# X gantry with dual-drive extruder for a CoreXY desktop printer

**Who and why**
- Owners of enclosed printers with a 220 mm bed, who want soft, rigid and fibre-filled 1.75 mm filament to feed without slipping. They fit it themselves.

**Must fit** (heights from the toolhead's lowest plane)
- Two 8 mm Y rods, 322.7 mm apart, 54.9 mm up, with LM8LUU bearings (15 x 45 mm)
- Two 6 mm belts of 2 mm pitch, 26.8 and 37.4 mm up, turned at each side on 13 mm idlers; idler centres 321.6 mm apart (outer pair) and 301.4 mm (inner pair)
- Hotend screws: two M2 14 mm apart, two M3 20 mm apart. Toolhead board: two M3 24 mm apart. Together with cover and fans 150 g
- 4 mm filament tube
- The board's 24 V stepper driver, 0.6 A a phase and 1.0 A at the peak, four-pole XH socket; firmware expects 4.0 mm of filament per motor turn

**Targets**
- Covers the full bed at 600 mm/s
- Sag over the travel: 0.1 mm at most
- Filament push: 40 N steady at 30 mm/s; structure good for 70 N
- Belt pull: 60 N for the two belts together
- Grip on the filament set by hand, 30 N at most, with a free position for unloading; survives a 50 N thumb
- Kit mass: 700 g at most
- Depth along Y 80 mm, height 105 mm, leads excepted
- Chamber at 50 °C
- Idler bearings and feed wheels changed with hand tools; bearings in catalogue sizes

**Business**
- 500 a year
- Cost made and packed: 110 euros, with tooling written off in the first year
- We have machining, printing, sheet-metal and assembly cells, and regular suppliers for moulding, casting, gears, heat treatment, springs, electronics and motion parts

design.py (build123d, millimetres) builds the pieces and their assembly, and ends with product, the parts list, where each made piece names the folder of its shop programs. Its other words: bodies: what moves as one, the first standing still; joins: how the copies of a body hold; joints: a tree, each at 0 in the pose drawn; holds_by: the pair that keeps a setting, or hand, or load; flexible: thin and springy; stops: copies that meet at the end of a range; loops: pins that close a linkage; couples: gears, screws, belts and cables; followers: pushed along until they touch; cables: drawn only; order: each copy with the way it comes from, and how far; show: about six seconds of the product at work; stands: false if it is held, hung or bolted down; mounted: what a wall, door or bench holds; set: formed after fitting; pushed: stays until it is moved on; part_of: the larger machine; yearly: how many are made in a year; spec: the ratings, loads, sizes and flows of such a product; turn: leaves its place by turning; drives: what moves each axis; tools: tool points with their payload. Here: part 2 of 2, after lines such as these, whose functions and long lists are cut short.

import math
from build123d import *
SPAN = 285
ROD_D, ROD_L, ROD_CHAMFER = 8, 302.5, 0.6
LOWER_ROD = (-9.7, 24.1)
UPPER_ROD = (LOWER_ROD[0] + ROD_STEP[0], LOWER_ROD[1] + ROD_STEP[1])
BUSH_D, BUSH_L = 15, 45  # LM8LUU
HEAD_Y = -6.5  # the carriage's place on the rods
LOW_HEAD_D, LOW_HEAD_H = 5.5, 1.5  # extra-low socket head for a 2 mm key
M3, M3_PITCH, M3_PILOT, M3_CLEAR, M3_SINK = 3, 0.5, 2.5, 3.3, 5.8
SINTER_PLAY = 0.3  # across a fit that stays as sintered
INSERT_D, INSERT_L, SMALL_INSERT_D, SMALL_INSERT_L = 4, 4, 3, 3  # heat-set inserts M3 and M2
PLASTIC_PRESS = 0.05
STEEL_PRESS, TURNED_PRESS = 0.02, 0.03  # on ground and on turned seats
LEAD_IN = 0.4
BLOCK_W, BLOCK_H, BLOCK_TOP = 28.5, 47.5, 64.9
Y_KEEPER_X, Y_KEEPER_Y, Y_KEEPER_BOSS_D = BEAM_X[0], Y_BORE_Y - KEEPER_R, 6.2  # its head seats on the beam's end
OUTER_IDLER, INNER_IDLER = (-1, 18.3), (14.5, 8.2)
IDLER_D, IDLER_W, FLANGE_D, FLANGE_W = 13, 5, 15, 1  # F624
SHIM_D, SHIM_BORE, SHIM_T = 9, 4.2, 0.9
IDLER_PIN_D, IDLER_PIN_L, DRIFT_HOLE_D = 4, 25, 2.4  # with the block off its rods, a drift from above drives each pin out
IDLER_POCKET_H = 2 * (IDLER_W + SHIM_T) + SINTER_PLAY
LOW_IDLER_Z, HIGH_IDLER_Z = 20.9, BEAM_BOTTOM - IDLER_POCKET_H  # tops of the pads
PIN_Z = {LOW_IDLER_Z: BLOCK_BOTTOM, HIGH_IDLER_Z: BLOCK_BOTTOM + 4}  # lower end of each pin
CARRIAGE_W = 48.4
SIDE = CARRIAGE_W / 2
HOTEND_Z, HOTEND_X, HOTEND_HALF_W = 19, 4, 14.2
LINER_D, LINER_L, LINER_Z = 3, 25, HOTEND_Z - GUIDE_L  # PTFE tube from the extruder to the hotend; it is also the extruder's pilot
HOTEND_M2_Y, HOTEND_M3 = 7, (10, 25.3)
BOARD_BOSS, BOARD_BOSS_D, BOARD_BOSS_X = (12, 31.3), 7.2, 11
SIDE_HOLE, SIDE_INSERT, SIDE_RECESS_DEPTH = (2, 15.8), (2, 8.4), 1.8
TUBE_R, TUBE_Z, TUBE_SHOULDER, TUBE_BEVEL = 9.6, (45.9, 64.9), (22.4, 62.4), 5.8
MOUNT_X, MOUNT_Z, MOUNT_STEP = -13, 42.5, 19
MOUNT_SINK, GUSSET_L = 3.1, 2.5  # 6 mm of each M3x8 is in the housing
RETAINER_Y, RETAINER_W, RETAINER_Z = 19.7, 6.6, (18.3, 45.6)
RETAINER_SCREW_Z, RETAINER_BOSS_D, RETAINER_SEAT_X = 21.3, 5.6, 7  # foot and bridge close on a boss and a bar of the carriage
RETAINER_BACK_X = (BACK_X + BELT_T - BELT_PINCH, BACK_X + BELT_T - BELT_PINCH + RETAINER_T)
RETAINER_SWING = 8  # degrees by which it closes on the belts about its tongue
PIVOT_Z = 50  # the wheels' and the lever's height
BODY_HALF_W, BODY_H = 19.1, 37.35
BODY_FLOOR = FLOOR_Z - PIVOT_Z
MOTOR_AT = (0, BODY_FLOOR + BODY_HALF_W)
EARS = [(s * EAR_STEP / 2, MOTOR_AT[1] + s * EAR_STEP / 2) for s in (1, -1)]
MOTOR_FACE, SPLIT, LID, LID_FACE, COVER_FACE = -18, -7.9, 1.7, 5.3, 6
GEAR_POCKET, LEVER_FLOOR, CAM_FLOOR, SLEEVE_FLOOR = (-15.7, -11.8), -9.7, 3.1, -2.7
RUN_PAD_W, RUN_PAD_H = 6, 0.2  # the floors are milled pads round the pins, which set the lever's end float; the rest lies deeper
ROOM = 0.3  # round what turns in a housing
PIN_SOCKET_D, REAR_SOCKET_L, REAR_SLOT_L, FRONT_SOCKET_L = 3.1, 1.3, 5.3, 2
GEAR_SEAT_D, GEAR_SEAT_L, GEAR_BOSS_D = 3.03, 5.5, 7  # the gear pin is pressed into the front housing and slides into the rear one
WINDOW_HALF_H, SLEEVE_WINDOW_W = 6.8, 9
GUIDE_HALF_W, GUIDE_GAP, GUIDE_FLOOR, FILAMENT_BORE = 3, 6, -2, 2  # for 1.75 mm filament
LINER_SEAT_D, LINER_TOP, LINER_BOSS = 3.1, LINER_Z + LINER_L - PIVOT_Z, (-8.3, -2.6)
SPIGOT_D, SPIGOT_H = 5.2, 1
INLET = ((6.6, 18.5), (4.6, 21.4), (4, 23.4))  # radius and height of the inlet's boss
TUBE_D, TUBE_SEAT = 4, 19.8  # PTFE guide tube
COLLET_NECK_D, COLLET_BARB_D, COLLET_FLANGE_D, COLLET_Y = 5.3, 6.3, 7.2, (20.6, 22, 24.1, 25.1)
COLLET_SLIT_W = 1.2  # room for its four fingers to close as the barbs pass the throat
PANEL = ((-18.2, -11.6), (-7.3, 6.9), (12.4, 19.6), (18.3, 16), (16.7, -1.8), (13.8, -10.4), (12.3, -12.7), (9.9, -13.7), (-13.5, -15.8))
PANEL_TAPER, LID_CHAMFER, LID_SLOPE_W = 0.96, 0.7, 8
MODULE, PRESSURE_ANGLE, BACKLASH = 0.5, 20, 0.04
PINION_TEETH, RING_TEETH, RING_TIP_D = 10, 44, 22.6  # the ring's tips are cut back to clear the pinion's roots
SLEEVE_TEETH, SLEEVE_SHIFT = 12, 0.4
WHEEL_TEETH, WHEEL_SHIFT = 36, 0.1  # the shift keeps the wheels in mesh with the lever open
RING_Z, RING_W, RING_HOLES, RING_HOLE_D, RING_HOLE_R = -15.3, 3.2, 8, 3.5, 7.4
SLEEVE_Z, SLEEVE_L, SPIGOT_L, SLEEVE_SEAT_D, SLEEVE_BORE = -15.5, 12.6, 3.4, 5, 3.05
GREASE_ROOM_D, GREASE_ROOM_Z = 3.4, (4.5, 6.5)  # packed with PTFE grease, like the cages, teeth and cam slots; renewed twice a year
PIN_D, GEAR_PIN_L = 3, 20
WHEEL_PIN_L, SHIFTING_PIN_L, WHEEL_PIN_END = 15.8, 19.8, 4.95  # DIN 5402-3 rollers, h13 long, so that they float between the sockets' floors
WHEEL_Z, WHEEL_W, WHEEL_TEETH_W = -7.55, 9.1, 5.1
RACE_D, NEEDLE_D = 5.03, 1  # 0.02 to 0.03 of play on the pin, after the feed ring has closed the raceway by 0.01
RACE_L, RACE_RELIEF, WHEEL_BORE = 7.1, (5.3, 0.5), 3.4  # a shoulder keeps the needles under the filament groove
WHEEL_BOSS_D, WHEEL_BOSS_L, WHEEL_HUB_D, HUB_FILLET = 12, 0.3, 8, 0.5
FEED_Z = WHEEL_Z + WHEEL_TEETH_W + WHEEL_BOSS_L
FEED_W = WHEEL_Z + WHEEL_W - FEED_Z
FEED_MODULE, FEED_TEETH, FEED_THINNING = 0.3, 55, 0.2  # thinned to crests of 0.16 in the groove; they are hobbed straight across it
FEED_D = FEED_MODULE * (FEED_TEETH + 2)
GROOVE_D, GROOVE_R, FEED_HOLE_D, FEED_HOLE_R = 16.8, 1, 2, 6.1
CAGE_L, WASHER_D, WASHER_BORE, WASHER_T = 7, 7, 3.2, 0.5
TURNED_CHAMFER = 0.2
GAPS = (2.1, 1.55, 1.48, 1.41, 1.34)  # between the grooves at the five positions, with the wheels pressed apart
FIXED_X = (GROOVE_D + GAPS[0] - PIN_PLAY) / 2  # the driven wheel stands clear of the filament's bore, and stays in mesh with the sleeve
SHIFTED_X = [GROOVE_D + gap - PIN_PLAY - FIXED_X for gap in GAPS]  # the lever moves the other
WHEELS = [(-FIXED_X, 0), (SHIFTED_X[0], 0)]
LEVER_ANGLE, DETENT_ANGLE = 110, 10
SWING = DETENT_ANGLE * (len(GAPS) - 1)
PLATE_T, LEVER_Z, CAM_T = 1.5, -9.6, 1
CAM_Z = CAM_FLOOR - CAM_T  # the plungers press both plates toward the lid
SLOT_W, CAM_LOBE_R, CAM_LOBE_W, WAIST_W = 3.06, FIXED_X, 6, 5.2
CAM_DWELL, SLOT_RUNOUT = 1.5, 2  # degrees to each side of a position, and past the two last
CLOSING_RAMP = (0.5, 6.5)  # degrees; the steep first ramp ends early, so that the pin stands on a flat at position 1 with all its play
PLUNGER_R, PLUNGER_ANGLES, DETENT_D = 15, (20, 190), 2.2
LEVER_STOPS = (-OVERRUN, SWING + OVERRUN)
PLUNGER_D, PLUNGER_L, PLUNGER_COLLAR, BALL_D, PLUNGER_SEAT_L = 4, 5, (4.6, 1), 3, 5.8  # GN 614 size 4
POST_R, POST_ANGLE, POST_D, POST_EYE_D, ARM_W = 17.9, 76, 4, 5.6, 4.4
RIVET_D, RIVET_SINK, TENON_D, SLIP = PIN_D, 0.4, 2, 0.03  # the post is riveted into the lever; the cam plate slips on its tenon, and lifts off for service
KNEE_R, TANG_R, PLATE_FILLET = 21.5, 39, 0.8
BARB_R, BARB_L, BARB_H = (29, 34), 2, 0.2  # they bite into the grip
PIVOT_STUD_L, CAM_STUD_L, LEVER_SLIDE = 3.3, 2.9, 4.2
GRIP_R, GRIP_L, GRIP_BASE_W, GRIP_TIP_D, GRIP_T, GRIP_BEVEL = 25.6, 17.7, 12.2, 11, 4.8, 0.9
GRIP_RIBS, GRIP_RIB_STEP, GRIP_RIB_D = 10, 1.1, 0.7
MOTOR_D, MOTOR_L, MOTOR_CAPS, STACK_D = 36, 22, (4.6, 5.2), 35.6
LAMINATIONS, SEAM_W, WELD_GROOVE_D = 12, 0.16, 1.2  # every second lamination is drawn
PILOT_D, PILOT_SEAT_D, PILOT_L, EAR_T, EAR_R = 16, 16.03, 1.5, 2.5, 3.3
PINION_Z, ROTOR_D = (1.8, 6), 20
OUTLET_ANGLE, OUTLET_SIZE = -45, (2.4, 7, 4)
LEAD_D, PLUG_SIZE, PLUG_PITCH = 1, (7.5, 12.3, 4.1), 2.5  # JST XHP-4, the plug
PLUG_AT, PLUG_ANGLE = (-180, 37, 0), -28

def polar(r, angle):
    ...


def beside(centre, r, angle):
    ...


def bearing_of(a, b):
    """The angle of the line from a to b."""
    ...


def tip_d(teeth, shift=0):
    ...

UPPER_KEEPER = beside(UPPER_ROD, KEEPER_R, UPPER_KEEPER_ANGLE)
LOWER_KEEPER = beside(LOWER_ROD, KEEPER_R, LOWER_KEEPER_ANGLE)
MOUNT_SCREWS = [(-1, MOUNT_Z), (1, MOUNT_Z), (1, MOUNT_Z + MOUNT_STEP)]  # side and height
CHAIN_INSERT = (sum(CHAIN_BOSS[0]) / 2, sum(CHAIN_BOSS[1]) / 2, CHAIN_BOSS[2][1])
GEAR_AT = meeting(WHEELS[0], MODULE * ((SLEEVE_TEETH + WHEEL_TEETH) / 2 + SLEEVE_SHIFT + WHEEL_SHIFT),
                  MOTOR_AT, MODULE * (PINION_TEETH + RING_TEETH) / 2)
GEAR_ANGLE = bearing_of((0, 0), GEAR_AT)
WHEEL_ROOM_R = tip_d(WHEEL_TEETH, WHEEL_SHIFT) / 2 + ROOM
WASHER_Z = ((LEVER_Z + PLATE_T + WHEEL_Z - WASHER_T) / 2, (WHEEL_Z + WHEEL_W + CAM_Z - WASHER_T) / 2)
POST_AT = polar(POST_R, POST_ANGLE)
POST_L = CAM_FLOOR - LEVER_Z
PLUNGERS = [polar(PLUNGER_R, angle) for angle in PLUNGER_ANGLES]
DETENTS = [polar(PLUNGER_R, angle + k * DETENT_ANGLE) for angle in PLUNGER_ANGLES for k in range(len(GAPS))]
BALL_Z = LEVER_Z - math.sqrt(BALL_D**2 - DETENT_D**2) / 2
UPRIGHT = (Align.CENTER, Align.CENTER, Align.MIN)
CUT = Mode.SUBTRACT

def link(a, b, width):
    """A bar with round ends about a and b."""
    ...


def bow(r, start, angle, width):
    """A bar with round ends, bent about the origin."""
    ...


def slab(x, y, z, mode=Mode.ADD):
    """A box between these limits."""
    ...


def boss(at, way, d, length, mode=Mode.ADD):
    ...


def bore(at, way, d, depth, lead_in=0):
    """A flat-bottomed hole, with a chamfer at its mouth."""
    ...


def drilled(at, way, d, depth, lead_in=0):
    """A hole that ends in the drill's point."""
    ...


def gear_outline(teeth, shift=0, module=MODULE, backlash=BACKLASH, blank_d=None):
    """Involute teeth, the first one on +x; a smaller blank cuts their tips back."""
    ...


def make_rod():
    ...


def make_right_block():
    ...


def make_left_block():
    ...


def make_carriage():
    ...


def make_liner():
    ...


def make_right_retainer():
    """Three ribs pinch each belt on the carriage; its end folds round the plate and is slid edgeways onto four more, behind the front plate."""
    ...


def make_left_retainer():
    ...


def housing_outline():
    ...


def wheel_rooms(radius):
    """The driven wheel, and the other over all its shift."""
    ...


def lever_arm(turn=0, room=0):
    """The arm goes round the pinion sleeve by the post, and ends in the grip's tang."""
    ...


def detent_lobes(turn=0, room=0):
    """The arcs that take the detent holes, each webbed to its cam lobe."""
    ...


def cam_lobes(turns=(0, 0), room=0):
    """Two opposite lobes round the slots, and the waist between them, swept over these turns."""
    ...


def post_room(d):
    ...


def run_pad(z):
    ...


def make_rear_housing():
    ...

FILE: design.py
def make_front_housing():
    ceiling = CAM_FLOOR + RUN_PAD_H
    with BuildPart() as housing:
        # Lid with its raised panel, and the hood over the wheels
        with BuildSketch(Plane.XY.offset(SPLIT)):
            add(housing_outline())
        extrude(amount=LID_FACE - SPLIT)
        chamfer(housing.edges().group_by(Axis.Z)[-1], LID_CHAMFER)
        slab((-BODY_H, BODY_H), (BODY_FLOOR, WINDOW_HALF_H), (SPLIT, LID), CUT)
        for z, shrink in ((LID_FACE, 1), (COVER_FACE, PANEL_TAPER)):
            panel = [(x * shrink, MOTOR_AT[1] + (y - MOTOR_AT[1]) * shrink) for x, y in PANEL]
            with BuildSketch(Plane.XY.offset(z)):
                with BuildLine():
                    ThreePointArc(*panel[0:3])
                    Line(*panel[2:4])
                    ThreePointArc(*panel[3:6])
                    ThreePointArc(*panel[5:8])
                    Polyline(*panel[7:], panel[0])
                make_face()
        loft(ruled=True)

        # The lid's shoulder slopes up to the panel
        crease, rise = Edge.make_three_point_arc(*PANEL[:3]), COVER_FACE - LID_FACE - TURNED_CHAMFER
        with BuildPart() as slope:
            with BuildSketch(Plane.XY.offset(LID)):
                add(housing_outline())
            extrude(amount=LID_FACE + rise - LID)
            chamfer(slope.edges().group_by(Axis.Z)[-1], LID_CHAMFER + rise)
            with Locations(crease.arc_center + Vector(0, 0, LID_FACE)):
                Cone(crease.radius + LID_SLOPE_W, crease.radius - 1, rise, align=UPRIGHT, mode=Mode.INTERSECT)
            split(bisect_by=Plane((*PANEL[0], 0), z_dir=(*polar(1, bearing_of(PANEL[0], PANEL[2]) + 90), 0)))

        # Inlet boss, cut off flush with the lid
        with BuildPart():
            with BuildSketch(Plane.XY):
                Polygon((0, INLET[0][1]), *INLET, (0, INLET[-1][1]))
            revolve(axis=Axis.Y)
            split(bisect_by=Plane.XY.offset(LID_FACE - 0.1), keep=Keep.BOTTOM)

        # Room for the wheels, the cam plate and the post
        with BuildSketch(Plane.XY.offset(SPLIT)):
            add(wheel_rooms(WHEEL_ROOM_R))
            Rectangle(2 * GUIDE_HALF_W, 2 * WINDOW_HALF_H)
            add(post_room(POST_D))
            for turn in LEVER_STOPS:
                add(link(polar(CAM_LOBE_R, SWING - turn), polar(POST_R, POST_ANGLE - turn), POST_D + 2 * ROOM))
            Polygon(polar(CAM_LOBE_R, 0), polar(POST_R, POST_ANGLE - SWING), POST_AT, polar(CAM_LOBE_R, SWING))
            with Locations((0, 0)):
                Rectangle(2 * (BODY_HALF_W - 1), 2 * BODY_H, mode=Mode.INTERSECT)
        extrude(amount=ceiling - SPLIT, mode=CUT)
        extrude(run_pad(CAM_FLOOR), RUN_PAD_H)
        with BuildSketch(Plane.XY.offset(CAM_FLOOR)):
            add(wheel_rooms(PIN_SOCKET_D / 2))
            Circle(PIN_SOCKET_D / 2)
        extrude(amount=FRONT_SOCKET_L, mode=CUT)

        # Guides that bring the filament up to the nip from both sides, and the gear pin's boss; all undercut for the cam plate's swing
        with BuildSketch(Plane.XY.offset(GUIDE_FLOOR)):
            for near, far in ((GUIDE_GAP, WHEEL_ROOM_R), (-GUIDE_GAP, BODY_FLOOR)):
                Polygon((-GUIDE_HALF_W, near), (GUIDE_HALF_W, near), (GUIDE_HALF_W, far), (-GUIDE_HALF_W, far))
            with Locations(GEAR_AT):
                Circle(GEAR_BOSS_D / 2)
            add(wheel_rooms(FEED_D / 2 + ROOM), mode=CUT)
        extrude(amount=ceiling - GUIDE_FLOOR)
        slab((-GUIDE_HALF_W, GUIDE_HALF_W), (BODY_FLOOR, LINER_BOSS[0]), (LINER_BOSS[1], GUIDE_FLOOR))
        with BuildSketch(Plane.XY.offset(LID)):
            add(cam_lobes(LEVER_STOPS, ROOM))
            add(link(*WHEELS, RUN_PAD_W), mode=CUT)
        extrude(amount=ceiling - LID, mode=CUT)

        # Filament bore, the seats of liner and tube, and the collet's groove
        top = INLET[-1][1]
        bore((0, top, 0), (0, -1, 0), FILAMENT_BORE, top - BODY_FLOOR)
        for y in (TUBE_SEAT, -GUIDE_GAP):
            bore((0, y, 0), (0, -1, 0), FILAMENT_BORE, 1, ROOM)
        drilled((0, BODY_FLOOR, 0), (0, 1, 0), LINER_SEAT_D, LINER_TOP - BODY_FLOOR, LEAD_IN)
        bore((0, top, 0), (0, -1, 0), TUBE_D + SINTER_PLAY, top - TUBE_SEAT)
        bore((0, top, 0), (0, -1, 0), COLLET_NECK_D + SINTER_PLAY, top - COLLET_Y[0], ROOM)
        bore((0, COLLET_Y[1], 0), (0, -1, 0), COLLET_BARB_D + SINTER_PLAY, COLLET_Y[1] - COLLET_Y[0] + ROOM)

        # Window over the pinion sleeve, the gear pin's seat, and the screws
        with BuildSketch(Plane.XY.offset(SPLIT)):
            add(link(GEAR_AT, beside(GEAR_AT, BODY_H, GEAR_ANGLE), SLEEVE_WINDOW_W))
        extrude(amount=SLEEVE_FLOOR - SPLIT, mode=CUT)
        bore((*GEAR_AT, SLEEVE_FLOOR), (0, 0, 1), PIN_D - PLASTIC_PRESS, GEAR_SEAT_L, TURNED_CHAMFER)
        bore((*EARS[0], SPLIT), (0, 0, 1), SPIGOT_D + SINTER_PLAY, SPIGOT_H + SINTER_PLAY)
        for at in EARS:
            bore((*at, COVER_FACE), (0, 0, -1), M3_CLEAR, COVER_FACE - SPLIT)
            bore((*at, COVER_FACE), (0, 0, -1), M3_SINK, LOW_HEAD_H)
    return housing.part


def cam_path():
    """The middle of the cam slot: a dwell at each position, and a ramp to the next. The filament presses the pin on its outer flank."""
    angles = [[k * DETENT_ANGLE - CAM_DWELL, k * DETENT_ANGLE + CAM_DWELL] for k in range(len(GAPS))]
    angles[0][0], angles[-1][1] = -SLOT_RUNOUT, SWING + SLOT_RUNOUT
    angles[0][1], angles[1][0] = CLOSING_RAMP
    return [polar(r, angle) for r, dwell in zip(SHIFTED_X, angles) for angle in dwell]


def cam_slots(width=SLOT_W):
    """The cam, and the round slot that takes its thrust to the fixed pin; both run on past the lever's stops."""
    path = cam_path()
    with BuildSketch(mode=Mode.PRIVATE) as shape:
        add(bow(FIXED_X, 180 - SLOT_RUNOUT, SWING + 2 * SLOT_RUNOUT, width))
        for a, b in zip(path, path[1:]):
            add(link(a, b, width))
    return shape.sketch


def plate_outline(with_lever):
    """Both plates have two cam lobes and an arm to the post; the long one also has the detent lobes and the tang."""
    with BuildSketch(mode=Mode.PRIVATE) as shape:
        add(cam_lobes())
        add(link(polar(CAM_LOBE_R, SWING), POST_AT, ARM_W if with_lever else POST_D))
        if with_lever:
            with Locations(POST_AT):
                Circle(POST_EYE_D / 2)
            add(detent_lobes())
            add(lever_arm())
            with Locations(polar(math.hypot(*GEAR_AT), GEAR_ANGLE + LEVER_STOPS[1])):  # clears the pinion sleeve at position 4
                Circle(tip_d(SLEEVE_TEETH, SLEEVE_SHIFT) / 2 + ROOM, mode=CUT)
        fillet(sharp_corners(shape.face()), PLATE_FILLET)
        for r in BARB_R if with_lever else ():
            with Locations(polar(r, LEVER_ANGLE)):
                Trapezoid(ARM_W + 2 * BARB_H, BARB_L, math.degrees(math.atan2(BARB_L, BARB_H)), rotation=LEVER_ANGLE - 90)
    return shape.sketch


def sharp_corners(face):
    edges = face.outer_wire().order_edges()
    return [v for a, b in zip(edges, edges[1:] + edges[:1]) if (a % 1).dot(b % 0) < 0.95
            for v in face.vertices() if (Vector(v) - a @ 1).length < 1e-4]


def make_lever_plate():
    with BuildPart() as plate:
        with BuildSketch():
            add(plate_outline(True))
            add(cam_slots(), mode=CUT)
        extrude(amount=PLATE_T)
        Hole(PIN_D / 2)
        with Locations(*DETENTS):
            Hole(DETENT_D / 2)
        bore((*POST_AT, 0), (0, 0, 1), RIVET_D, PLATE_T, RIVET_SINK)
    return plate.part


def make_cam_plate():
    with BuildPart() as plate:
        with BuildSketch():
            add(plate_outline(False))
            add(cam_slots(), mode=CUT)
        extrude(amount=CAM_T)
        with Locations((0, 0), POST_AT):
            Hole(TENON_D / 2)
    return plate.part


def post_body():
    """The post above the lever plate, with the tenon that drives the cam plate."""
    with BuildPart(mode=Mode.PRIVATE) as post:
        boss((0, 0, PLATE_T), (0, 0, 1), TENON_D - SLIP, POST_L - PLATE_T)
        chamfer(post.edges().sort_by(Axis.Z)[-1], TURNED_CHAMFER)
        boss((0, 0, PLATE_T), (0, 0, 1), POST_D, CAM_Z - LEVER_Z - PLATE_T)
    return post.part


def make_post():
    """As set: its foot is spun flush into the lever plate's countersink."""
    with BuildPart() as post:
        add(post_body())
        Cylinder(RIVET_D / 2, PLATE_T, align=UPRIGHT)
        Cone(RIVET_D / 2 + RIVET_SINK, RIVET_D / 2, RIVET_SINK, align=UPRIGHT)
    return post.part


def make_pivot_stud():
    with BuildPart() as stud:
        Cylinder((PIN_D + TURNED_PRESS) / 2, PIVOT_STUD_L, align=UPRIGHT)
        chamfer(stud.edges().filter_by(GeomType.CIRCLE), TURNED_CHAMFER)
    return stud.part


def make_cam_stud():
    """Its tenon is pressed into the cam plate up to the shoulder."""
    with BuildPart() as stud:
        Cylinder((TENON_D + TURNED_PRESS) / 2, CAM_T, align=UPRIGHT)
        boss((0, 0, CAM_T), (0, 0, 1), PIN_D + TURNED_PRESS, CAM_STUD_L - CAM_T)
        rims = stud.edges().filter_by(GeomType.CIRCLE).sort_by(Axis.Z)
        chamfer([rims[0], rims[-1]], TURNED_CHAMFER)
    return stud.part


def grip_slot():
    """The tang's room, a little smaller than the tang."""
    with BuildPart(mode=Mode.PRIVATE) as slot:
        with BuildSketch():
            add(link((-ARM_W, 0), (TANG_R - GRIP_R, 0), ARM_W - PLASTIC_PRESS))
        extrude(amount=(PLATE_T - PLASTIC_PRESS) / 2, both=True)
    return slot.part


def make_grip():
    """It lies along x, with its base at the origin."""
    tip_x = GRIP_L - GRIP_TIP_D / 2
    with BuildPart() as grip:
        with BuildSketch():
            with BuildLine():
                Polyline((tip_x, GRIP_TIP_D / 2), (0, GRIP_BASE_W / 2), (0, -GRIP_BASE_W / 2), (tip_x, -GRIP_TIP_D / 2))
                ThreePointArc((tip_x, -GRIP_TIP_D / 2), (GRIP_L, 0), (tip_x, GRIP_TIP_D / 2))
            make_face()
        extrude(amount=GRIP_T / 2, both=True)
        rims = grip.edges().group_by(Axis.Z)
        chamfer([e for e in rims[0] + rims[-1] if e.center().X > 1], GRIP_BEVEL)

        # Flutes for the fingers in both edges
        for k in range(GRIP_RIBS):
            x = (k + 1) * GRIP_RIB_STEP
            edge_y = (GRIP_BASE_W + (GRIP_TIP_D - GRIP_BASE_W) * x / tip_x) / 2
            with Locations((x, edge_y + 0.15), (x, -edge_y - 0.15)):
                Cylinder(GRIP_RIB_D / 2, GRIP_T, mode=CUT)
        add(grip_slot(), mode=CUT)
    return grip.part


def make_reduction_ring():
    with BuildPart() as ring:
        extrude(gear_outline(RING_TEETH, blank_d=RING_TIP_D), RING_W, (0, 0, 1))
        bore((0, 0, RING_W), (0, 0, -1), SLEEVE_SEAT_D, RING_W, TURNED_CHAMFER)
        with PolarLocations(RING_HOLE_R, RING_HOLES):
            Hole(RING_HOLE_D / 2)
    return ring.part


def make_pinion_sleeve():
    with BuildPart() as sleeve:
        Cylinder((SLEEVE_SEAT_D + STEEL_PRESS) / 2, SPIGOT_L, align=UPRIGHT)
        chamfer(sleeve.edges().sort_by(Axis.Z)[0], TURNED_CHAMFER)
        extrude(Pos(0, 0, SPIGOT_L) * gear_outline(SLEEVE_TEETH, SLEEVE_SHIFT), SLEEVE_L - SPIGOT_L, (0, 0, 1))
        bore((0, 0, SLEEVE_L), (0, 0, -1), SLEEVE_BORE, SLEEVE_L, TURNED_CHAMFER)
        bore((0, 0, GREASE_ROOM_Z[0]), (0, 0, 1), GREASE_ROOM_D, GREASE_ROOM_Z[1] - GREASE_ROOM_Z[0])
    return sleeve.part


def make_wheel_gear():
    with BuildPart() as gear:
        Cylinder((WHEEL_HUB_D + STEEL_PRESS) / 2, WHEEL_W, align=UPRIGHT)
        chamfer(gear.edges().sort_by(Axis.Z)[-1], TURNED_CHAMFER)
        Cylinder(WHEEL_BOSS_D / 2, WHEEL_TEETH_W + WHEEL_BOSS_L, align=UPRIGHT)
        fillet(gear.edges().filter_by(GeomType.CIRCLE).group_by(Axis.Z)[1].sort_by(SortBy.RADIUS)[0], HUB_FILLET)
        extrude(gear_outline(WHEEL_TEETH, WHEEL_SHIFT), WHEEL_TEETH_W, (0, 0, 1))
        bore((0, 0, WHEEL_W), (0, 0, -1), RACE_D, RACE_L, TURNED_CHAMFER)
        bore((0, 0, WHEEL_W - RACE_L), (0, 0, 1), *RACE_RELIEF)
        Hole(WHEEL_BORE / 2)
    return gear.part


def make_feed_ring():
    with BuildPart() as ring:
        extrude(gear_outline(FEED_TEETH, 0, FEED_MODULE, FEED_THINNING), FEED_W, (0, 0, 1))
        with Locations((0, 0, -FEED_Z)):
            Torus(GROOVE_D / 2 + GROOVE_R, GROOVE_R, rotation=(0, 0, 180), mode=CUT)
        bore((0, 0, 0), (0, 0, 1), WHEEL_HUB_D, FEED_W, HUB_FILLET)
        with PolarLocations(FEED_HOLE_R, 2):
            Hole(FEED_HOLE_D / 2)
    return ring.part


# ---- Bought parts
def make_low_head_screw(length):
    with BuildPart() as screw:
        Cylinder(LOW_HEAD_D / 2, LOW_HEAD_H, align=UPRIGHT)
        chamfer(screw.edges().sort_by(Axis.Z)[-1], 0.3)
        boss((0, 0, 0), (0, 0, -1), M3, length)
        chamfer(screw.edges().sort_by(Axis.Z)[0], 0.35)
        with BuildSketch(Plane.XY.offset(LOW_HEAD_H)):
            RegularPolygon(1, 6, major_radius=False)
        extrude(amount=-1.3, mode=CUT)
    return screw.part


def make_ring(d, bore_d, length):
    with BuildPart() as ring:
        Cylinder(d / 2, length, align=UPRIGHT)
        Hole(bore_d / 2)
    return ring.part


def make_insert(d, thread, length):
    with BuildPart() as insert:
        boss((0, 0, 0), (0, 0, -1), d, length)
        Hole(thread / 2)
    return insert.part


def make_dowel(d, length):
    with BuildPart() as dowel:
        Cylinder(d / 2, length, align=UPRIGHT)
        chamfer(dowel.edges().filter_by(GeomType.CIRCLE), d / 10)
    return dowel.part


def make_bushing():
    """LM8LUU, with its two ring grooves and a lip seal sunk in each end."""
    with BuildPart() as bushing:
        Cylinder(BUSH_D / 2, BUSH_L)
        chamfer(bushing.edges().filter_by(GeomType.CIRCLE), 0.2)
        for s in (1, -1):
            add(Pos(0, 0, s * 17 - 0.55) * make_ring(BUSH_D, 14.3, 1.1), mode=CUT)
            bore((0, 0, s * BUSH_L / 2), (0, 0, -s), 13, 2)
        Hole((ROD_D + 0.04) / 2)
    return bushing.part


def make_bushing_seal():
    return make_ring(13, ROD_D + 0.04, 1.8)


def make_idler_outer_ring():
    """F624ZZ, flange at z = 0, with its shields."""
    with BuildPart() as ring:
        Cylinder(IDLER_D / 2, IDLER_W, align=UPRIGHT)
        Cylinder(FLANGE_D / 2, FLANGE_W, align=UPRIGHT)
        rims = ring.edges().group_by(Axis.Z)
        chamfer(rims[0] + rims[-1], 0.2)
        bore((0, 0, 0), (0, 0, 1), 11, 0.3)
        bore((0, 0, IDLER_W), (0, 0, -1), 11, 0.3)
        Hole(3.5)
    return ring.part


def make_needle_cage():
    """K3x5x7: rollers set in the wall of one sleeve."""
    with BuildPart() as cage:
        add(make_ring(PIN_D + 2 * NEEDLE_D - 0.3, PIN_D + 0.3, CAGE_L))
        with Locations((0, 0, CAGE_L / 2)):
            with PolarLocations((RACE_D + PIN_D) / 4, 8):
                Cylinder(NEEDLE_D / 2, CAGE_L - 1.6)
    return cage.part


def make_plunger_body():
    """Its mouth is at z = 0; the spring inside is left out"""
    with BuildPart() as body:
        boss((0, 0, 0), (0, 0, -1), PLUNGER_D, PLUNGER_L)
        chamfer(body.edges().sort_by(Axis.Z)[0], 0.3)
        boss((0, 0, 0), (0, 0, -1), *PLUNGER_COLLAR)
        with BuildSketch(Plane.XZ):
            Polygon((0, 0), (1.33, 0), (BALL_D / 2 + 0.02, -0.4), (BALL_D / 2 + 0.02, -3.1), (0, -3.1))
        revolve(mode=CUT)
    return body.part


def make_plunger_ball():
    with BuildPart() as ball:
        Sphere(BALL_D / 2)
    return ball.part


def make_collet():
    """Push-fit collet for 4 mm tube, foot at z = 0; its steel teeth are left out"""
    foot, barb, neck, top = [y - COLLET_Y[0] for y in COLLET_Y]
    with BuildPart() as collet:
        with BuildSketch(Plane.XZ):
            Polygon((2, foot), (COLLET_NECK_D / 2 - 0.2, foot), (COLLET_BARB_D / 2, barb - 0.5), (COLLET_BARB_D / 2, barb), (COLLET_NECK_D / 2, barb),
                    (COLLET_NECK_D / 2, neck), (COLLET_FLANGE_D / 2, neck), (COLLET_FLANGE_D / 2, top), (2.4, top), (2, top - 0.4))
        revolve()
        with PolarLocations(0, 2, angular_range=180):
            Box(COLLET_FLANGE_D, COLLET_SLIT_W, neck - 0.3, align=UPRIGHT, mode=CUT)
    return collet.part


def make_motor():
    """Its mounting face is at z = 0, the shaft toward +z."""
    ear_r = math.dist(EARS[0], MOTOR_AT)
    with BuildPart() as motor:
        for z, length in ((-MOTOR_CAPS[0], MOTOR_CAPS[0]), (-MOTOR_L, MOTOR_CAPS[1])):
            boss((0, 0, z), (0, 0, 1), MOTOR_D, length)
        chamfer([e for e in motor.edges().filter_by(GeomType.CIRCLE) if e.center().Z < -1], 0.5)
        with BuildPart():  # the stator's laminations, and the grooves in which they are welded
            stack_l = MOTOR_L - sum(MOTOR_CAPS)
            boss((0, 0, -MOTOR_CAPS[0]), (0, 0, -1), STACK_D, stack_l)
            with BuildSketch(Plane.XZ):
                with Locations(*[(STACK_D / 2, -MOTOR_CAPS[0] - k * stack_l / LAMINATIONS) for k in range(1, LAMINATIONS)]):
                    RegularPolygon(SEAM_W / 2, 4)
            revolve(mode=CUT)
            with PolarLocations(STACK_D / 2 + WELD_GROOVE_D / 4, 4):
                Cylinder(WELD_GROOVE_D / 2, 2 * MOTOR_L, mode=CUT)
        boss((0, 0, 0), (0, 0, 1), PILOT_D, PILOT_L)
        with BuildSketch():
            for angle in (45, 225):
                ear = polar(ear_r, angle)
                with Locations(ear):
                    Circle(EAR_R)
                Polygon(beside(ear, EAR_R, angle - 60), beside(ear, EAR_R, angle + 60), polar(STACK_D / 2, angle + 19), polar(STACK_D / 2, angle - 19))
                with Locations(ear):
                    Circle(M3 / 2, mode=CUT)
        extrude(amount=-EAR_T)
        with Locations(Location((*polar(MOTOR_D / 2, OUTLET_ANGLE), MOTOR_CAPS[1] / 2 - MOTOR_L), (0, 0, OUTLET_ANGLE))):
            Box(*OUTLET_SIZE)
        bore((0, 0, -MOTOR_L), (0, 0, 1), 10, 0.5)
        bore((0, 0, PILOT_L), (0, 0, -1), PIN_D + 0.04, MOTOR_L)
        bore((0, 0, -MOTOR_CAPS[0]), (0, 0, -1), ROTOR_D + 0.4, MOTOR_L - sum(MOTOR_CAPS))
    return motor.part


def make_motor_rotor():
    with BuildPart() as rotor:
        boss((0, 0, PINION_Z[1]), (0, 0, -1), PIN_D, PINION_Z[1] + MOTOR_L - 2)
        boss((0, 0, -MOTOR_CAPS[0] - 0.1), (0, 0, -1), ROTOR_D, MOTOR_L - sum(MOTOR_CAPS) - 0.2)
        extrude(Pos(0, 0, PINION_Z[0]) * gear_outline(PINION_TEETH, backlash=2 * BACKLASH), PINION_Z[1] - PINION_Z[0], (0, 0, 1))
    return rotor.part


def make_plug():
    """JST XHP-4; the leads enter at x = 0, and two ribs key it."""
    length, width, height = PLUG_SIZE
    with BuildPart() as plug:
        slab((-length, 0), (-width / 2, width / 2), (0, height))
        slab((-1, 0), (-width / 2 - 0.5, width / 2 + 0.5), (0, height + 0.8))
        for s in (1, -1):
            slab((1 - length, 0), (s * 1.5 * PLUG_PITCH - 0.4, s * 1.5 * PLUG_PITCH + 0.4), (height, height + 0.8))
        for k in range(4):
            y = (k - 1.5) * PLUG_PITCH
            slab((-2, 0), (y - 0.9, y + 0.9), (0.8, height - 0.8), CUT)
            slab((-length, 2 - length), (y - 0.5, y + 0.5), (height / 2 - 0.5, height / 2 + 0.5), CUT)
    return plug.part


# ---- Places
BLOCKS = [Location((0, s * SPAN / 2, 0)) for s in (-1, 1)]
HEAD = Location((0, HEAD_Y, 0))
EXTRUDER = HEAD * Location(Plane((0, 0, PIVOT_Z), x_dir=(0, 1, 0), z_dir=(1, 0, 0)))
PLUG = HEAD * Location(PLUG_AT, (0, 0, PLUG_ANGLE))
IDLERS = [(x, s * (SPAN / 2 + y), floor) for s, floors in ((-1, (LOW_IDLER_Z, HIGH_IDLER_Z)), (1, (HIGH_IDLER_Z, LOW_IDLER_Z)))
          for (x, y), floor in zip((OUTER_IDLER, INNER_IDLER), floors)]


def facing(at, way):
    """A place with its z along this way."""
    return Location(Plane(at, z_dir=way))


def inside(at, z, turn=0):
    """A place in the extruder."""
    return EXTRUDER * Location((*at, z), (0, 0, turn))


def meshed(a, a_turn, a_teeth, b, b_teeth):
    """The turn of the gear at b that meshes with the gear at a."""
    line = bearing_of(a, b)
    return line + 180 + 180 / b_teeth - (a_turn - line) * a_teeth / b_teeth


WHEEL_TURNS = [0, meshed(WHEELS[0], 0, WHEEL_TEETH, WHEELS[1], WHEEL_TEETH)]
SLEEVE_TURN = meshed(WHEELS[0], 0, WHEEL_TEETH, GEAR_AT, SLEEVE_TEETH)
ROTOR_TURN = meshed(GEAR_AT, 0, RING_TEETH, MOTOR_AT, PINION_TEETH)
IDLER_BEARINGS = [facing((x, y, floor + SHIM_T + z), (0, 0, way)) for x, y, floor in IDLERS for z, way in ((0, 1), (2 * IDLER_W, -1))]
BUSHINGS = [HEAD * facing((x, 0, z), (0, 1, 0)) for x, z in (UPPER_ROD, LOWER_ROD)]
INSERTS = [(CHAIN_INSERT, (0, 0, 1))] + [place for s in (-1, 1) for place in (
    ((RETAINER_SEAT_X, s * RETAINER_Y, RETAINER_SCREW_Z), (1, 0, 0)),
    ((BOARD_BOSS_X, s * BOARD_BOSS[0], BOARD_BOSS[1]), (1, 0, 0)),
    ((HOTEND_X, s * HOTEND_M3[0], HOTEND_M3[1]), (1, 0, 0)),
    ((SIDE_INSERT[0], s * (SIDE - SIDE_RECESS_DEPTH), SIDE_INSERT[1]), (0, s, 0)))]
KEEPERS = [((x, HEAD_Y + s * BUSH_L / 2, z), (0, s, 0)) for s in (-1, 1) for x, z in (UPPER_KEEPER, LOWER_KEEPER)] + [
    ((Y_KEEPER_X, s * (SPAN / 2 + Y_KEEPER_Y), UPPER_ROD[1]), (-1, 0, 0)) for s in (-1, 1)]

if __name__ == "__main__":
    rod, bushing, seal = make_rod(), make_bushing(), make_bushing_seal()
    outer_ring, inner_ring = make_idler_outer_ring(), make_ring(6.9, IDLER_PIN_D, IDLER_W)
    shim, idler_pin = make_ring(SHIM_D, SHIM_BORE, SHIM_T), make_dowel(IDLER_PIN_D, IDLER_PIN_L)
    insert, small_insert = make_insert(INSERT_D, M3, INSERT_L), make_insert(SMALL_INSERT_D, 2, SMALL_INSERT_L)
    screw_6, screw_8, screw_25 = make_low_head_screw(6), make_low_head_screw(8), make_low_head_screw(25)
    wheel_gear, feed_ring = make_wheel_gear(), make_feed_ring()
    needle_cage, washer = make_needle_cage(), make_ring(WASHER_D, WASHER_BORE, WASHER_T)
    plunger, ball = make_plunger_body(), make_plunger_ball()
    assembly = Compound(children=[
        BLOCKS[0] * make_left_block(),  # Left block-1
        BLOCKS[1] * make_right_block(),  # Right block-1
        *[facing((x, 0, z), (0, 1, 0)) * rod for x, z in (UPPER_ROD, LOWER_ROD)],  # Rod
        *[Location((x, y, PIN_Z[floor])) * idler_pin for x, y, floor in IDLERS],  # Idler pin
        *[Location((x, y, floor + z)) * shim for x, y, floor in IDLERS for z in (0, SHIM_T + 2 * IDLER_W)],  # Shim
        *[place * inner_ring for place in IDLER_BEARINGS],  # Idler inner ring
        *[place * outer_ring for place in IDLER_BEARINGS],  # Idler outer ring
        HEAD * make_carriage(),  # Carriage-1
        *[place * bushing for place in BUSHINGS],  # Linear bearing
        *[place * facing((0, 0, s * (BUSH_L / 2 - 2)), (0, 0, s)) * seal for place in BUSHINGS for s in (-1, 1)],  # Bearing seal
        *[facing(*place) * screw_6 for place in KEEPERS],  # Keeper screw
        *[HEAD * facing(*place) * insert for place in INSERTS],  # Insert M3
        *[HEAD * facing((0, s * HOTEND_M2_Y, HOTEND_Z), (0, 0, -1)) * small_insert for s in (-1, 1)],  # Insert M2
        HEAD * Location((0, 0, LINER_Z)) * make_liner(),  # Liner-1
        HEAD * make_left_retainer(),  # Left retainer-1
        HEAD * make_right_retainer(),  # Right retainer-1
        *[HEAD * facing((RETAINER_BACK_X[1], s * RETAINER_Y, RETAINER_SCREW_Z), (1, 0, 0)) * screw_6 for s in (-1, 1)],  # Retainer screw
        *[HEAD * facing((MOUNT_X, s * (SIDE - MOUNT_SINK), z), (0, s, 0)) * screw_8 for s, z in MOUNT_SCREWS],  # Mounting screw
        EXTRUDER * make_rear_housing(),  # Rear housing-1
        EXTRUDER * make_front_housing(),  # Front housing-1
        *[inside(at, COVER_FACE - LOW_HEAD_H) * screw_25 for at in EARS],  # Housing screw
        inside(MOTOR_AT, MOTOR_FACE) * make_motor(),  # Motor-1
        inside(MOTOR_AT, MOTOR_FACE, ROTOR_TURN) * make_motor_rotor(),  # Motor rotor-1
        inside(GEAR_AT, MOTOR_FACE) * make_dowel(PIN_D, GEAR_PIN_L),  # Gear pin-1
        inside(GEAR_AT, RING_Z) * make_reduction_ring(),  # Reduction ring-1
        inside(GEAR_AT, SLEEVE_Z, SLEEVE_TURN) * make_pinion_sleeve(),  # Pinion sleeve-1
        *[inside(at, WHEEL_Z, turn) * wheel_gear for at, turn in zip(WHEELS, WHEEL_TURNS)],  # Wheel gear
        *[inside(at, FEED_Z) * feed_ring for at in WHEELS],  # Feed ring

        inside(WHEELS[0], WHEEL_PIN_END - WHEEL_PIN_L) * make_dowel(PIN_D, WHEEL_PIN_L),  # Wheel pin-1
        inside(WHEELS[1], WHEEL_PIN_END - SHIFTING_PIN_L) * make_dowel(PIN_D, SHIFTING_PIN_L),  # Shifting pin-1
        *[inside(at, WHEEL_Z + WHEEL_W - (RACE_L + CAGE_L) / 2) * needle_cage for at in WHEELS],  # Needle cage
        *[inside(at, z) * washer for at in WHEELS for z in WASHER_Z],  # Thrust washer
        inside((0, 0), LEVER_Z) * make_lever_plate(),  # Lever plate-1
        inside((0, 0), CAM_Z) * make_cam_plate(),  # Cam plate-1
        inside(POST_AT, LEVER_Z) * make_post(),  # Post-1
        inside((0, 0), LEVER_Z + PLATE_T - PIVOT_STUD_L) * make_pivot_stud(),  # Pivot stud-1
        inside((0, 0), CAM_Z) * make_cam_stud(),  # Cam stud-1
        inside(polar(GRIP_R, LEVER_ANGLE), LEVER_Z + PLATE_T / 2, LEVER_ANGLE) * make_grip(),  # Lever grip-1
        *[inside(at, LEVER_FLOOR) * plunger for at in PLUNGERS],  # Plunger body
        *[inside(at, BALL_Z) * ball for at in PLUNGERS],  # Plunger ball
        HEAD * Location((0, 0, PIVOT_Z + COLLET_Y[0])) * make_collet(),  # Tube collet-1
        PLUG * make_plug(),  # Motor plug-1
    ])


def copies(name, *numbers):
    return [f"{name}-{n}" for n in numbers]


def point(place):
    return [round(v, 3) for v in place.position]


def sintered(folder, dye="#232325"):
    return {"folder": folder, "material": "PA12", "finish": f"{dye} plastic"}


def low_head(length, pitch):
    """A negative pitch: it forms its thread in the nylon, which locks it. The others have a nylon locking patch."""
    return {"bought": f"extra-low-head socket screw M3x{length}" + (" with locking patch" if pitch > 0 else ""),
            "material": "bolt steel 23MnB4", "finish": "blackened steel",
            "threads": [{"male": True, "d": M3, "pitch": pitch, "from": [0, 0, 0], "to": [0, 0, -length]}]}


def hardened_pin(size):
    return {"bought": f"hardened and ground dowel pin {size}", "material": "bearing steel 100Cr6", "finish": "steel"}


def needle_roller(length):
    return {"bought": f"hardened and ground needle roller DIN 5402-3 {PIN_D} x {length} G2, sort 0/-2", "material": "bearing steel 100Cr6", "finish": "steel"}


def put(names, way, travel):
    return {"put": names if isinstance(names, list) else [names], "from": list(way), "travel": travel}


def idler_steps(n):
    """The stack is built aside, slid into its pocket, and pinned from below."""
    side = math.copysign(1, IDLERS[n - 1][1])
    stack = [{"put": [f"Shim-{2 * n - 1}"]}]
    stack += [put([f"Idler inner ring-{k}", f"Idler outer ring-{k}"], UP, 10) for k in (2 * n - 1, 2 * n)]
    return [{"group": f"idler {n}", "steps": stack + [put(f"Shim-{2 * n}", UP, 5)]},
            put(f"@idler {n}", (0, side, 0) if n % 2 else COVERWARD, 20), put(f"Idler pin-{n}", DOWN, 35)]


def lead(k, colour, way):
    """One motor lead, from the outlet in the rear cap to its contact in the plug."""
    across = (k - 1.5) * (LEAD_D + 0.3)
    outlet = inside(MOTOR_AT, MOTOR_FACE - MOTOR_L + MOTOR_CAPS[1] / 2, OUTLET_ANGLE)
    start = outlet * Location((MOTOR_D / 2 + OUTLET_SIZE[0] / 2, across, 0))
    bend = outlet * Location((MOTOR_D / 2 + 6, across, -5))
    end = PLUG * Location((-1, (k - 1.5) * PLUG_PITCH, PLUG_SIZE[2] / 2))
    places = [point(start), point(bend), *[[x, y + HEAD_Y, z] for x, y, z in way], point(end)]
    ways = [[0, *polar(1, OUTLET_ANGLE)], *[[b - a for a, b in zip(p, q)] for p, q in zip(places, places[2:])], [*polar(-1, PLUG_ANGLE), 0]]
    return {"d": LEAD_D, "finish": f"{colour} plastic", "through": [["carriage", p, w] for p, w in zip(places, ways)]}


UP, DOWN, LEFT, RIGHT, COVERWARD, MOTORWARD = (0, 0, 1), (0, 0, -1), (0, -1, 0), (0, 1, 0), (1, 0, 0), (-1, 0, 0)
STROKE = (SPAN - CARRIAGE_W) / 2
PIVOT = point(EXTRUDER)
STEPPER = "round NEMA 14 stepper motor 36 x 22, 1.8 deg, 1 A, with 10-tooth pinion"
BALL_BEARING, BALL_BUSHING, PLUNGER = "flanged ball bearing F624ZZ 4x13x5", "linear ball bearing LM8LUU 8x15x45", "ball spring plunger GN 614 4x5, 2.5 to 6 N"
LEADS = (("#1f6fb0", ((-52, 7, 26.5), (-65, 2, 21), (-101, 8, 8), (-135, 13.5, 3))),
         ("#c8202c", ((-54, 7, 27.6), (-67, 5, 21.8), (-109, 13.5, 8.8), (-140, 21.5, 3.6))),
         ("#e0b010", ((-55, 8.5, 26.8), (-67.5, 6, 20.8), (-108, 12.5, 7.6), (-138, 19, 2.6))),
         ("#1c7a5a", ((-54, 9, 28.8), (-67, 7, 22.6), (-111, 16.5, 9), (-145, 27, 3.5))))


def sweep_to(x, feed):
    roll = round(math.degrees(x / (IDLER_D / 2)))
    return {"printer X": x, "feed": feed, **{f"idler {n}": way * roll for n, way in enumerate((1, -1, 1, -1), 1)}}


product = {
    "name": "X gantry with dual-drive extruder for a CoreXY 3D printer",
    "yearly": 500,
    "part_of": "CoreXY 3D printer",
    "stands": False,
    "mounted": ["Left block-1", "Right block-1"],  # they are not fixed, but slide 224 mm along x on the printer's Y rods and bearings
    "pieces": {
        "Left block": sintered("left_block"),
        "Right block": sintered("right_block"),
        "Carriage": sintered("carriage"),
        "Left retainer": sintered("left_retainer"),
        "Right retainer": sintered("right_retainer"),
        "Rear housing": sintered("rear_housing"),
        "Front housing": sintered("front_housing"),
        "Rod": {"folder": "rod", "material": "hardened shaft steel", "finish": "chrome"},
        "Reduction ring": {"folder": "reduction_ring", "material": "alloy steel 42CrMo4", "finish": "blackened steel"},
        "Pinion sleeve": {"folder": "pinion_sleeve", "material": "case-hardening steel 16MnCr5", "finish": "blackened steel"},
        "Wheel gear": {"folder": "wheel_gear", "material": "case-hardening steel 16MnCr5", "finish": "blackened steel"},
        "Feed ring": {"folder": "feed_ring", "material": "case-hardening steel 16MnCr5", "finish": "blackened steel"},
        "Lever plate": {"folder": "lever_plate", "material": "stainless spring steel 301", "finish": "stainless steel"},
        "Cam plate": {"folder": "cam_plate", "material": "stainless spring steel 301", "finish": "stainless steel"},
        "Post": {"folder": "post", "material": "stainless steel 304", "finish": "stainless steel", "set": True},
        "Pivot stud": {"folder": "pivot_stud", "material": "stainless steel 303", "finish": "stainless steel"},
        "Cam stud": {"folder": "cam_stud", "material": "stainless steel 303", "finish": "stainless steel"},
        "Lever grip": sintered("lever_grip", dye="#ee2a2a"),
        "Liner": {"folder": "liner", "material": "PTFE", "finish": "white plastic"},
        "Idler pin": hardened_pin(f"{IDLER_PIN_D} h8 x {IDLER_PIN_L}"),
        "Wheel pin": needle_roller(WHEEL_PIN_L),
        "Shifting pin": needle_roller(SHIFTING_PIN_L),
        "Gear pin": hardened_pin(f"ISO 8734 {PIN_D} m6 x {GEAR_PIN_L}"),
        "Insert M3": {"bought": "INSERT M3x4"},
        "Insert M2": {"bought": "INSERT M2x3"},
        "Thrust washer": {"bought": "NYLON M3"},
        "Shim": {"bought": "brass shim washer 4.2x9x0.9", "material": "brass C260", "finish": "brass"},
        "Idler inner ring": {"bought": BALL_BEARING, "material": "bearing steel 100Cr6", "finish": "steel", "grams": 0.8},
        "Idler outer ring": {"bought": BALL_BEARING, "material": "bearing steel 100Cr6", "finish": "steel", "grams": 2.7},
        "Linear bearing": {"bought": BALL_BUSHING, "material": "bearing steel 100Cr6", "finish": "steel", "grams": 30},
        "Bearing seal": {"bought": BALL_BUSHING, "material": "rubber NBR", "finish": "black rubber", "grams": 0.2},
        "Needle cage": {"bought": "needle roller cage K3x5x7", "material": "bearing steel 100Cr6", "finish": "steel", "grams": 0.3},
        "Plunger body": {"bought": PLUNGER, "material": "stainless steel 303", "finish": "stainless steel", "grams": 0.3},
        "Plunger ball": {"bought": PLUNGER, "material": "stainless steel 420", "finish": "stainless steel", "grams": 0.1},
        "Keeper screw": low_head(6, M3_PITCH),
        "Retainer screw": low_head(6, M3_PITCH),
        "Mounting screw": low_head(8, -M3_PITCH),
        "Housing screw": low_head(25, M3_PITCH),
        "Motor": {"bought": STEPPER, "material": "mild steel S235", "finish": "#35312f paint", "grams": 86,
                  "threads": [{"male": False, "d": M3, "pitch": M3_PITCH, "from": [x, y - MOTOR_AT[1], 0], "to": [x, y - MOTOR_AT[1], -EAR_T]} for x, y in EARS]},
        "Motor rotor": {"bought": STEPPER, "material": "steel C45", "finish": "steel", "grams": 24},
        "Tube collet": {"bought": "push-fit collet for 4 mm tube", "material": "acetal (POM)", "finish": "black plastic", "grams": 0.1, "flexible": True},
        "Motor plug": {"bought": "plug JST XHP-4, 3 A", "material": "PA6", "finish": "white plastic", "grams": 0.4},
    },
    "bodies": {
        "gantry": ["Left block-1", "Right block-1", *copies("Rod", 1, 2)],
        **{f"idler {n}": copies("Idler outer ring", 2 * n - 1, 2 * n) for n in range(1, 5)},
        # The plug hangs loose on its leads until it is in the printer's board; the needle cages roll, and the wheel pins are free to turn
        "carriage": ["Carriage-1", "Left retainer-1", "Right retainer-1", "Rear housing-1", "Front housing-1", "Motor-1", "Gear pin-1", "Tube collet-1",
                     "Liner-1", "Motor plug-1", *copies("Linear bearing", 1, 2), *copies("Bearing seal", *range(1, 5)), *copies("Keeper screw", *range(1, 5)),
                     *copies("Insert M3", *range(1, 10)), *copies("Insert M2", 1, 2), *copies("Retainer screw", 1, 2), *copies("Mounting screw", 1, 2, 3),
                     *copies("Housing screw", 1, 2), *copies("Plunger body", 1, 2), "Wheel pin-1", "Needle cage-1", *copies("Thrust washer", 1, 2)],
        "rotor": ["Motor rotor-1"],
        "compound gear": ["Reduction ring-1", "Pinion sleeve-1"],
        "lever": ["Lever plate-1", "Post-1", "Lever grip-1", "Pivot stud-1"],
        "cam plate": ["Cam plate-1", "Cam stud-1"],
        "axle": ["Shifting pin-1", "Needle cage-2", *copies("Thrust washer", 3, 4)],
        **{f"wheel {n}": [f"Wheel gear-{n}", f"Feed ring-{n}"] for n in (1, 2)},
        **{f"ball {n}": [f"Plunger ball-{n}"] for n in (1, 2)},
    },
    "joins": [
        *[[rod, block, "press"] for rod in copies("Rod", 1, 2) for block in ("Left block-1", "Right block-1")],  # the belts' pull keeps them home
        *[[f"Idler pin-{n}", "Left block-1" if n < 3 else "Right block-1", "press"] for n in range(1, 5)],
        *[[insert, "Carriage-1", "press"] for insert in copies("Insert M3", *range(1, 10)) + copies("Insert M2", 1, 2)],  # knurled and melted in
        *[[pressed, "Carriage-1", "press"] for pressed in ("Liner-1", *copies("Linear bearing", 1, 2))],
        *[[plunger, "Rear housing-1", "press"] for plunger in copies("Plunger body", 1, 2)],
        ["Gear pin-1", "Front housing-1", "press"],
        *[[f"Feed ring-{n}", f"Wheel gear-{n}", "press"] for n in (1, 2)],
        ["Pinion sleeve-1", "Reduction ring-1", "press"],
        ["Post-1", "Lever plate-1", "stake"],
        ["Pivot stud-1", "Lever plate-1", "press"], ["Cam stud-1", "Cam plate-1", "press"],
        ["Lever grip-1", "Lever plate-1", "press"],  # over the tang's four barbs
        ["Tube collet-1", "Front housing-1", "snap"],
    ],
    "joints": [
        {"name": "printer X", "type": "slide", "on": "gantry", "moves": "carriage", "at": point(BUSHINGS[0]), "axis": RIGHT,
         "range": [-STROKE - HEAD_Y, STROKE - HEAD_Y]},
        *[{"name": f"idler {n}", "type": "hinge", "on": "gantry", "moves": f"idler {n}", "at": [x, y, floor + IDLER_POCKET_H / 2], "axis": UP}
          for n, (x, y, floor) in enumerate(IDLERS, 1)],
        {"name": "lever", "type": "hinge", "on": "carriage", "moves": "lever", "at": PIVOT, "axis": MOTORWARD, "range": list(LEVER_STOPS),
         "holds_by": ["Plunger ball-1", "Lever plate-1"]},  # both balls hold it
        {"name": "cam plate", "type": "hinge", "on": "carriage", "moves": "cam plate", "at": point(inside((0, 0), CAM_FLOOR)), "axis": MOTORWARD,
         "range": list(LEVER_STOPS)},
        {"name": "grip", "type": "slide", "on": "carriage", "moves": "axle", "at": point(inside(WHEELS[1], 0)), "axis": LEFT, "range": [0, GAPS[0] - GAPS[-1]]},
        {"name": "feed", "type": "hinge", "on": "carriage", "moves": "wheel 1", "at": point(inside(WHEELS[0], 0)), "axis": MOTORWARD},
        {"name": "second wheel", "type": "hinge", "on": "axle", "moves": "wheel 2", "at": point(inside(WHEELS[1], 0)), "axis": MOTORWARD},
        {"name": "compound gear", "type": "hinge", "on": "carriage", "moves": "compound gear", "at": point(inside(GEAR_AT, RING_Z)), "axis": MOTORWARD},
        {"name": "rotor", "type": "hinge", "on": "carriage", "moves": "rotor", "at": point(inside(MOTOR_AT, MOTOR_FACE)), "axis": MOTORWARD},
        *[{"name": f"detent {n}", "type": "slide", "on": "carriage", "moves": f"ball {n}", "at": point(inside(at, BALL_Z)), "axis": MOTORWARD, "range": [0, 0.55]}
          for n, at in enumerate(PLUNGERS, 1)],  # the part of the plunger's 0.8 mm stroke that the plate uses
    ],
    "stops": [
        {"joint": "printer X", "at": -STROKE - HEAD_Y, "between": ["Carriage-1", "Left block-1"]},
        {"joint": "printer X", "at": STROKE - HEAD_Y, "between": ["Carriage-1", "Right block-1"]},
        *[{"joint": "lever", "at": at, "between": ["Lever plate-1", "Rear housing-1"]} for at in LEVER_STOPS],
    ],
    "loops": [{"between": ["cam plate", "lever"], "at": point(inside(POST_AT, CAM_Z + CAM_T / 2)), "axis": MOTORWARD}],  # the post's tenon
    "couples": [
        {"follows": "second wheel", "drive": "feed", "ratio": -1, "between": ["Wheel gear-2", "Wheel gear-1"]},
        {"follows": "compound gear", "drive": "feed", "ratio": -WHEEL_TEETH / SLEEVE_TEETH, "between": ["Pinion sleeve-1", "Wheel gear-1"]},
        {"follows": "rotor", "drive": "compound gear", "ratio": -RING_TEETH / PINION_TEETH, "between": ["Motor rotor-1", "Reduction ring-1"]},
    ],
    "followers": [
        {"joint": "grip", "between": ["Shifting pin-1", "Lever plate-1"], "pushed": True},  # the cam plate pushes its other end alike
        *[{"joint": f"detent {n}", "between": [f"Plunger ball-{n}", "Lever plate-1"], "toward": -1} for n in (1, 2)],
    ],
    # The printer's own motors and belts move its X and Y; the kit has only the feed motor.
    "drives": [{"joint": "feed", "by": ["Motor-1", "Motor rotor-1"], "rated": 0.41, "peak": 0.58, "speed": 240, "brake": False}],
    "tools": [{"on": "Carriage-1", "at": [0, HEAD_Y, HOTEND_Z], "payload_kg": 0.15}],  # the printer's hotend, board, cover and fans, estimated
    # Supply: 24 V from the printer, through the stepper driver on its toolhead board, 0.6 A a phase and 1.0 A at the peak.
    # Feed motor: phase A on the blue and red leads, phase B on the yellow and green, 26 AWG, to the XH plug for that board
    # The kit has no brake, encoder, sensor, fan or stop button; the printer's switch cuts the driver.
    "cables": [lead(k, colour, way) for k, (colour, way) in enumerate(LEADS)],
    "order": [
        {"put": ["Left block-1"]},
        *idler_steps(1), *idler_steps(2),
        put(copies("Rod", 1, 2), RIGHT, 20),
        {"group": "head", "steps": [
            {"put": ["Carriage-1"]},
            *[put([f"Linear bearing-{n}", *copies("Bearing seal", 2 * n - 1, 2 * n)], LEFT, 55) for n in (1, 2)],  # first, so that they back the inserts' walls
            *[put(f"Insert M3-{n}", way, 8) for n, (_, way) in enumerate(INSERTS, 1)],
            put(copies("Insert M2", 1, 2), DOWN, 20),
            put("Liner-1", UP, 55),
            put(copies("Keeper screw", 1, 2), LEFT, 10),
            put(copies("Keeper screw", 3, 4), RIGHT, 10),
            *[{"put": [retainer], "turn": {"at": [RETAINER_BACK_X[1], 0, TUBE_Z[0]], "axis": LEFT, "angle": RETAINER_SWING}, "path": [[0, 0, -3], [25, 0, 0]]}
              for retainer in ("Left retainer-1", "Right retainer-1")],
            put(copies("Retainer screw", 1, 2), COVERWARD, 12),
            {"group": "extruder", "steps": [
                {"put": ["Rear housing-1"]},
                *[put([f"Plunger body-{n}", f"Plunger ball-{n}"], COVERWARD, 20) for n in (1, 2)],
                {"group": "compound gear", "steps": [{"put": ["Reduction ring-1"]}, put("Pinion sleeve-1", COVERWARD, 8)]},
                put("@compound gear", (0, *polar(1, GEAR_ANGLE)), 25),
                {"group": "lever", "steps": [{"put": ["Lever plate-1"]}, put("Pivot stud-1", MOTORWARD, 5), put("Post-1", COVERWARD, 5)]},
                {"put": ["@lever"], "path": [[SPLIT - LEVER_Z + 0.1, 0, 0], [0, 0, LEVER_SLIDE], [20, 0, 0]]},
                put(["Wheel pin-1", "Shifting pin-1"], COVERWARD, 20),
                put(copies("Thrust washer", 1, 3), COVERWARD, 20),
                *[step for n in (1, 2) for step in (
                    {"group": f"wheel {n}", "steps": [{"put": [f"Wheel gear-{n}"]}, put(f"Feed ring-{n}", COVERWARD, 8)]},
                    put(f"@wheel {n}", COVERWARD, 20))],
                put(copies("Needle cage", 1, 2), COVERWARD, 20),
                put(copies("Thrust washer", 2, 4), COVERWARD, 8),
                {"group": "cam plate", "steps": [{"put": ["Cam plate-1"]}, put("Cam stud-1", COVERWARD, 5)]},
                put("@cam plate", COVERWARD, 8),
                {"group": "lid", "steps": [{"put": ["Front housing-1"]}, put("Gear pin-1", MOTORWARD, 15)]},
                put("@lid", COVERWARD, 25),
                put(["Motor-1", "Motor rotor-1"], MOTORWARD, 12),
                put(copies("Housing screw", 1, 2), COVERWARD, 30),
                put("Tube collet-1", UP, 8),
                put("Lever grip-1", (0, *polar(1, LEVER_ANGLE)), 20)]},
            put("@extruder", UP, 45),
            put("Mounting screw-1", LEFT, 12),
            put(copies("Mounting screw", 2, 3), RIGHT, 12)]},
        put("@head", RIGHT, 200),
        {"group": "right end", "steps": [{"put": ["Right block-1"]}, *idler_steps(3), *idler_steps(4)]},
        put("@right end", RIGHT, 20),
        put(copies("Keeper screw", 5, 6), MOTORWARD, 10),  # on the printer, after its Y bearings
        put("Motor plug-1", UP, 10),
    ],
    "show": [
        {"move": {"lever": SWING}, "seconds": 0.8},
        {"move": {"lever": DETENT_ANGLE}, "seconds": 0.5},
        {"move": sweep_to(-105, 0), "seconds": 0.9},
        {"move": sweep_to(115, 180), "seconds": 1.5, "steady": True},
        {"move": sweep_to(-105, 360), "seconds": 1.5, "steady": True},
        {"move": sweep_to(0, 355), "seconds": 0.9},
    ],
    "spec": {
        "size": [None, SPAN + 2 * BLOCK_W, 91],
        "grams": 632,
        "volts": 24,
        "work": [{"drive": "lever", "by": "finger", "out": "grip", "travel": 0.7, "newtons": 140}],  # the squeeze on rigid filament, estimated
        "loads": [{"joint": "lever", "newtons": 50},  # a thumb, against the stops
                  {"on": "Carriage-1", "newtons": 70, "way": DOWN, "at": [0, HEAD_Y, HOTEND_Z]},  # the peak push into the hotend
                  {"on": "Right retainer-1", "newtons": 60, "way": RIGHT}],  # two belts, tight and speeding up
    },
}
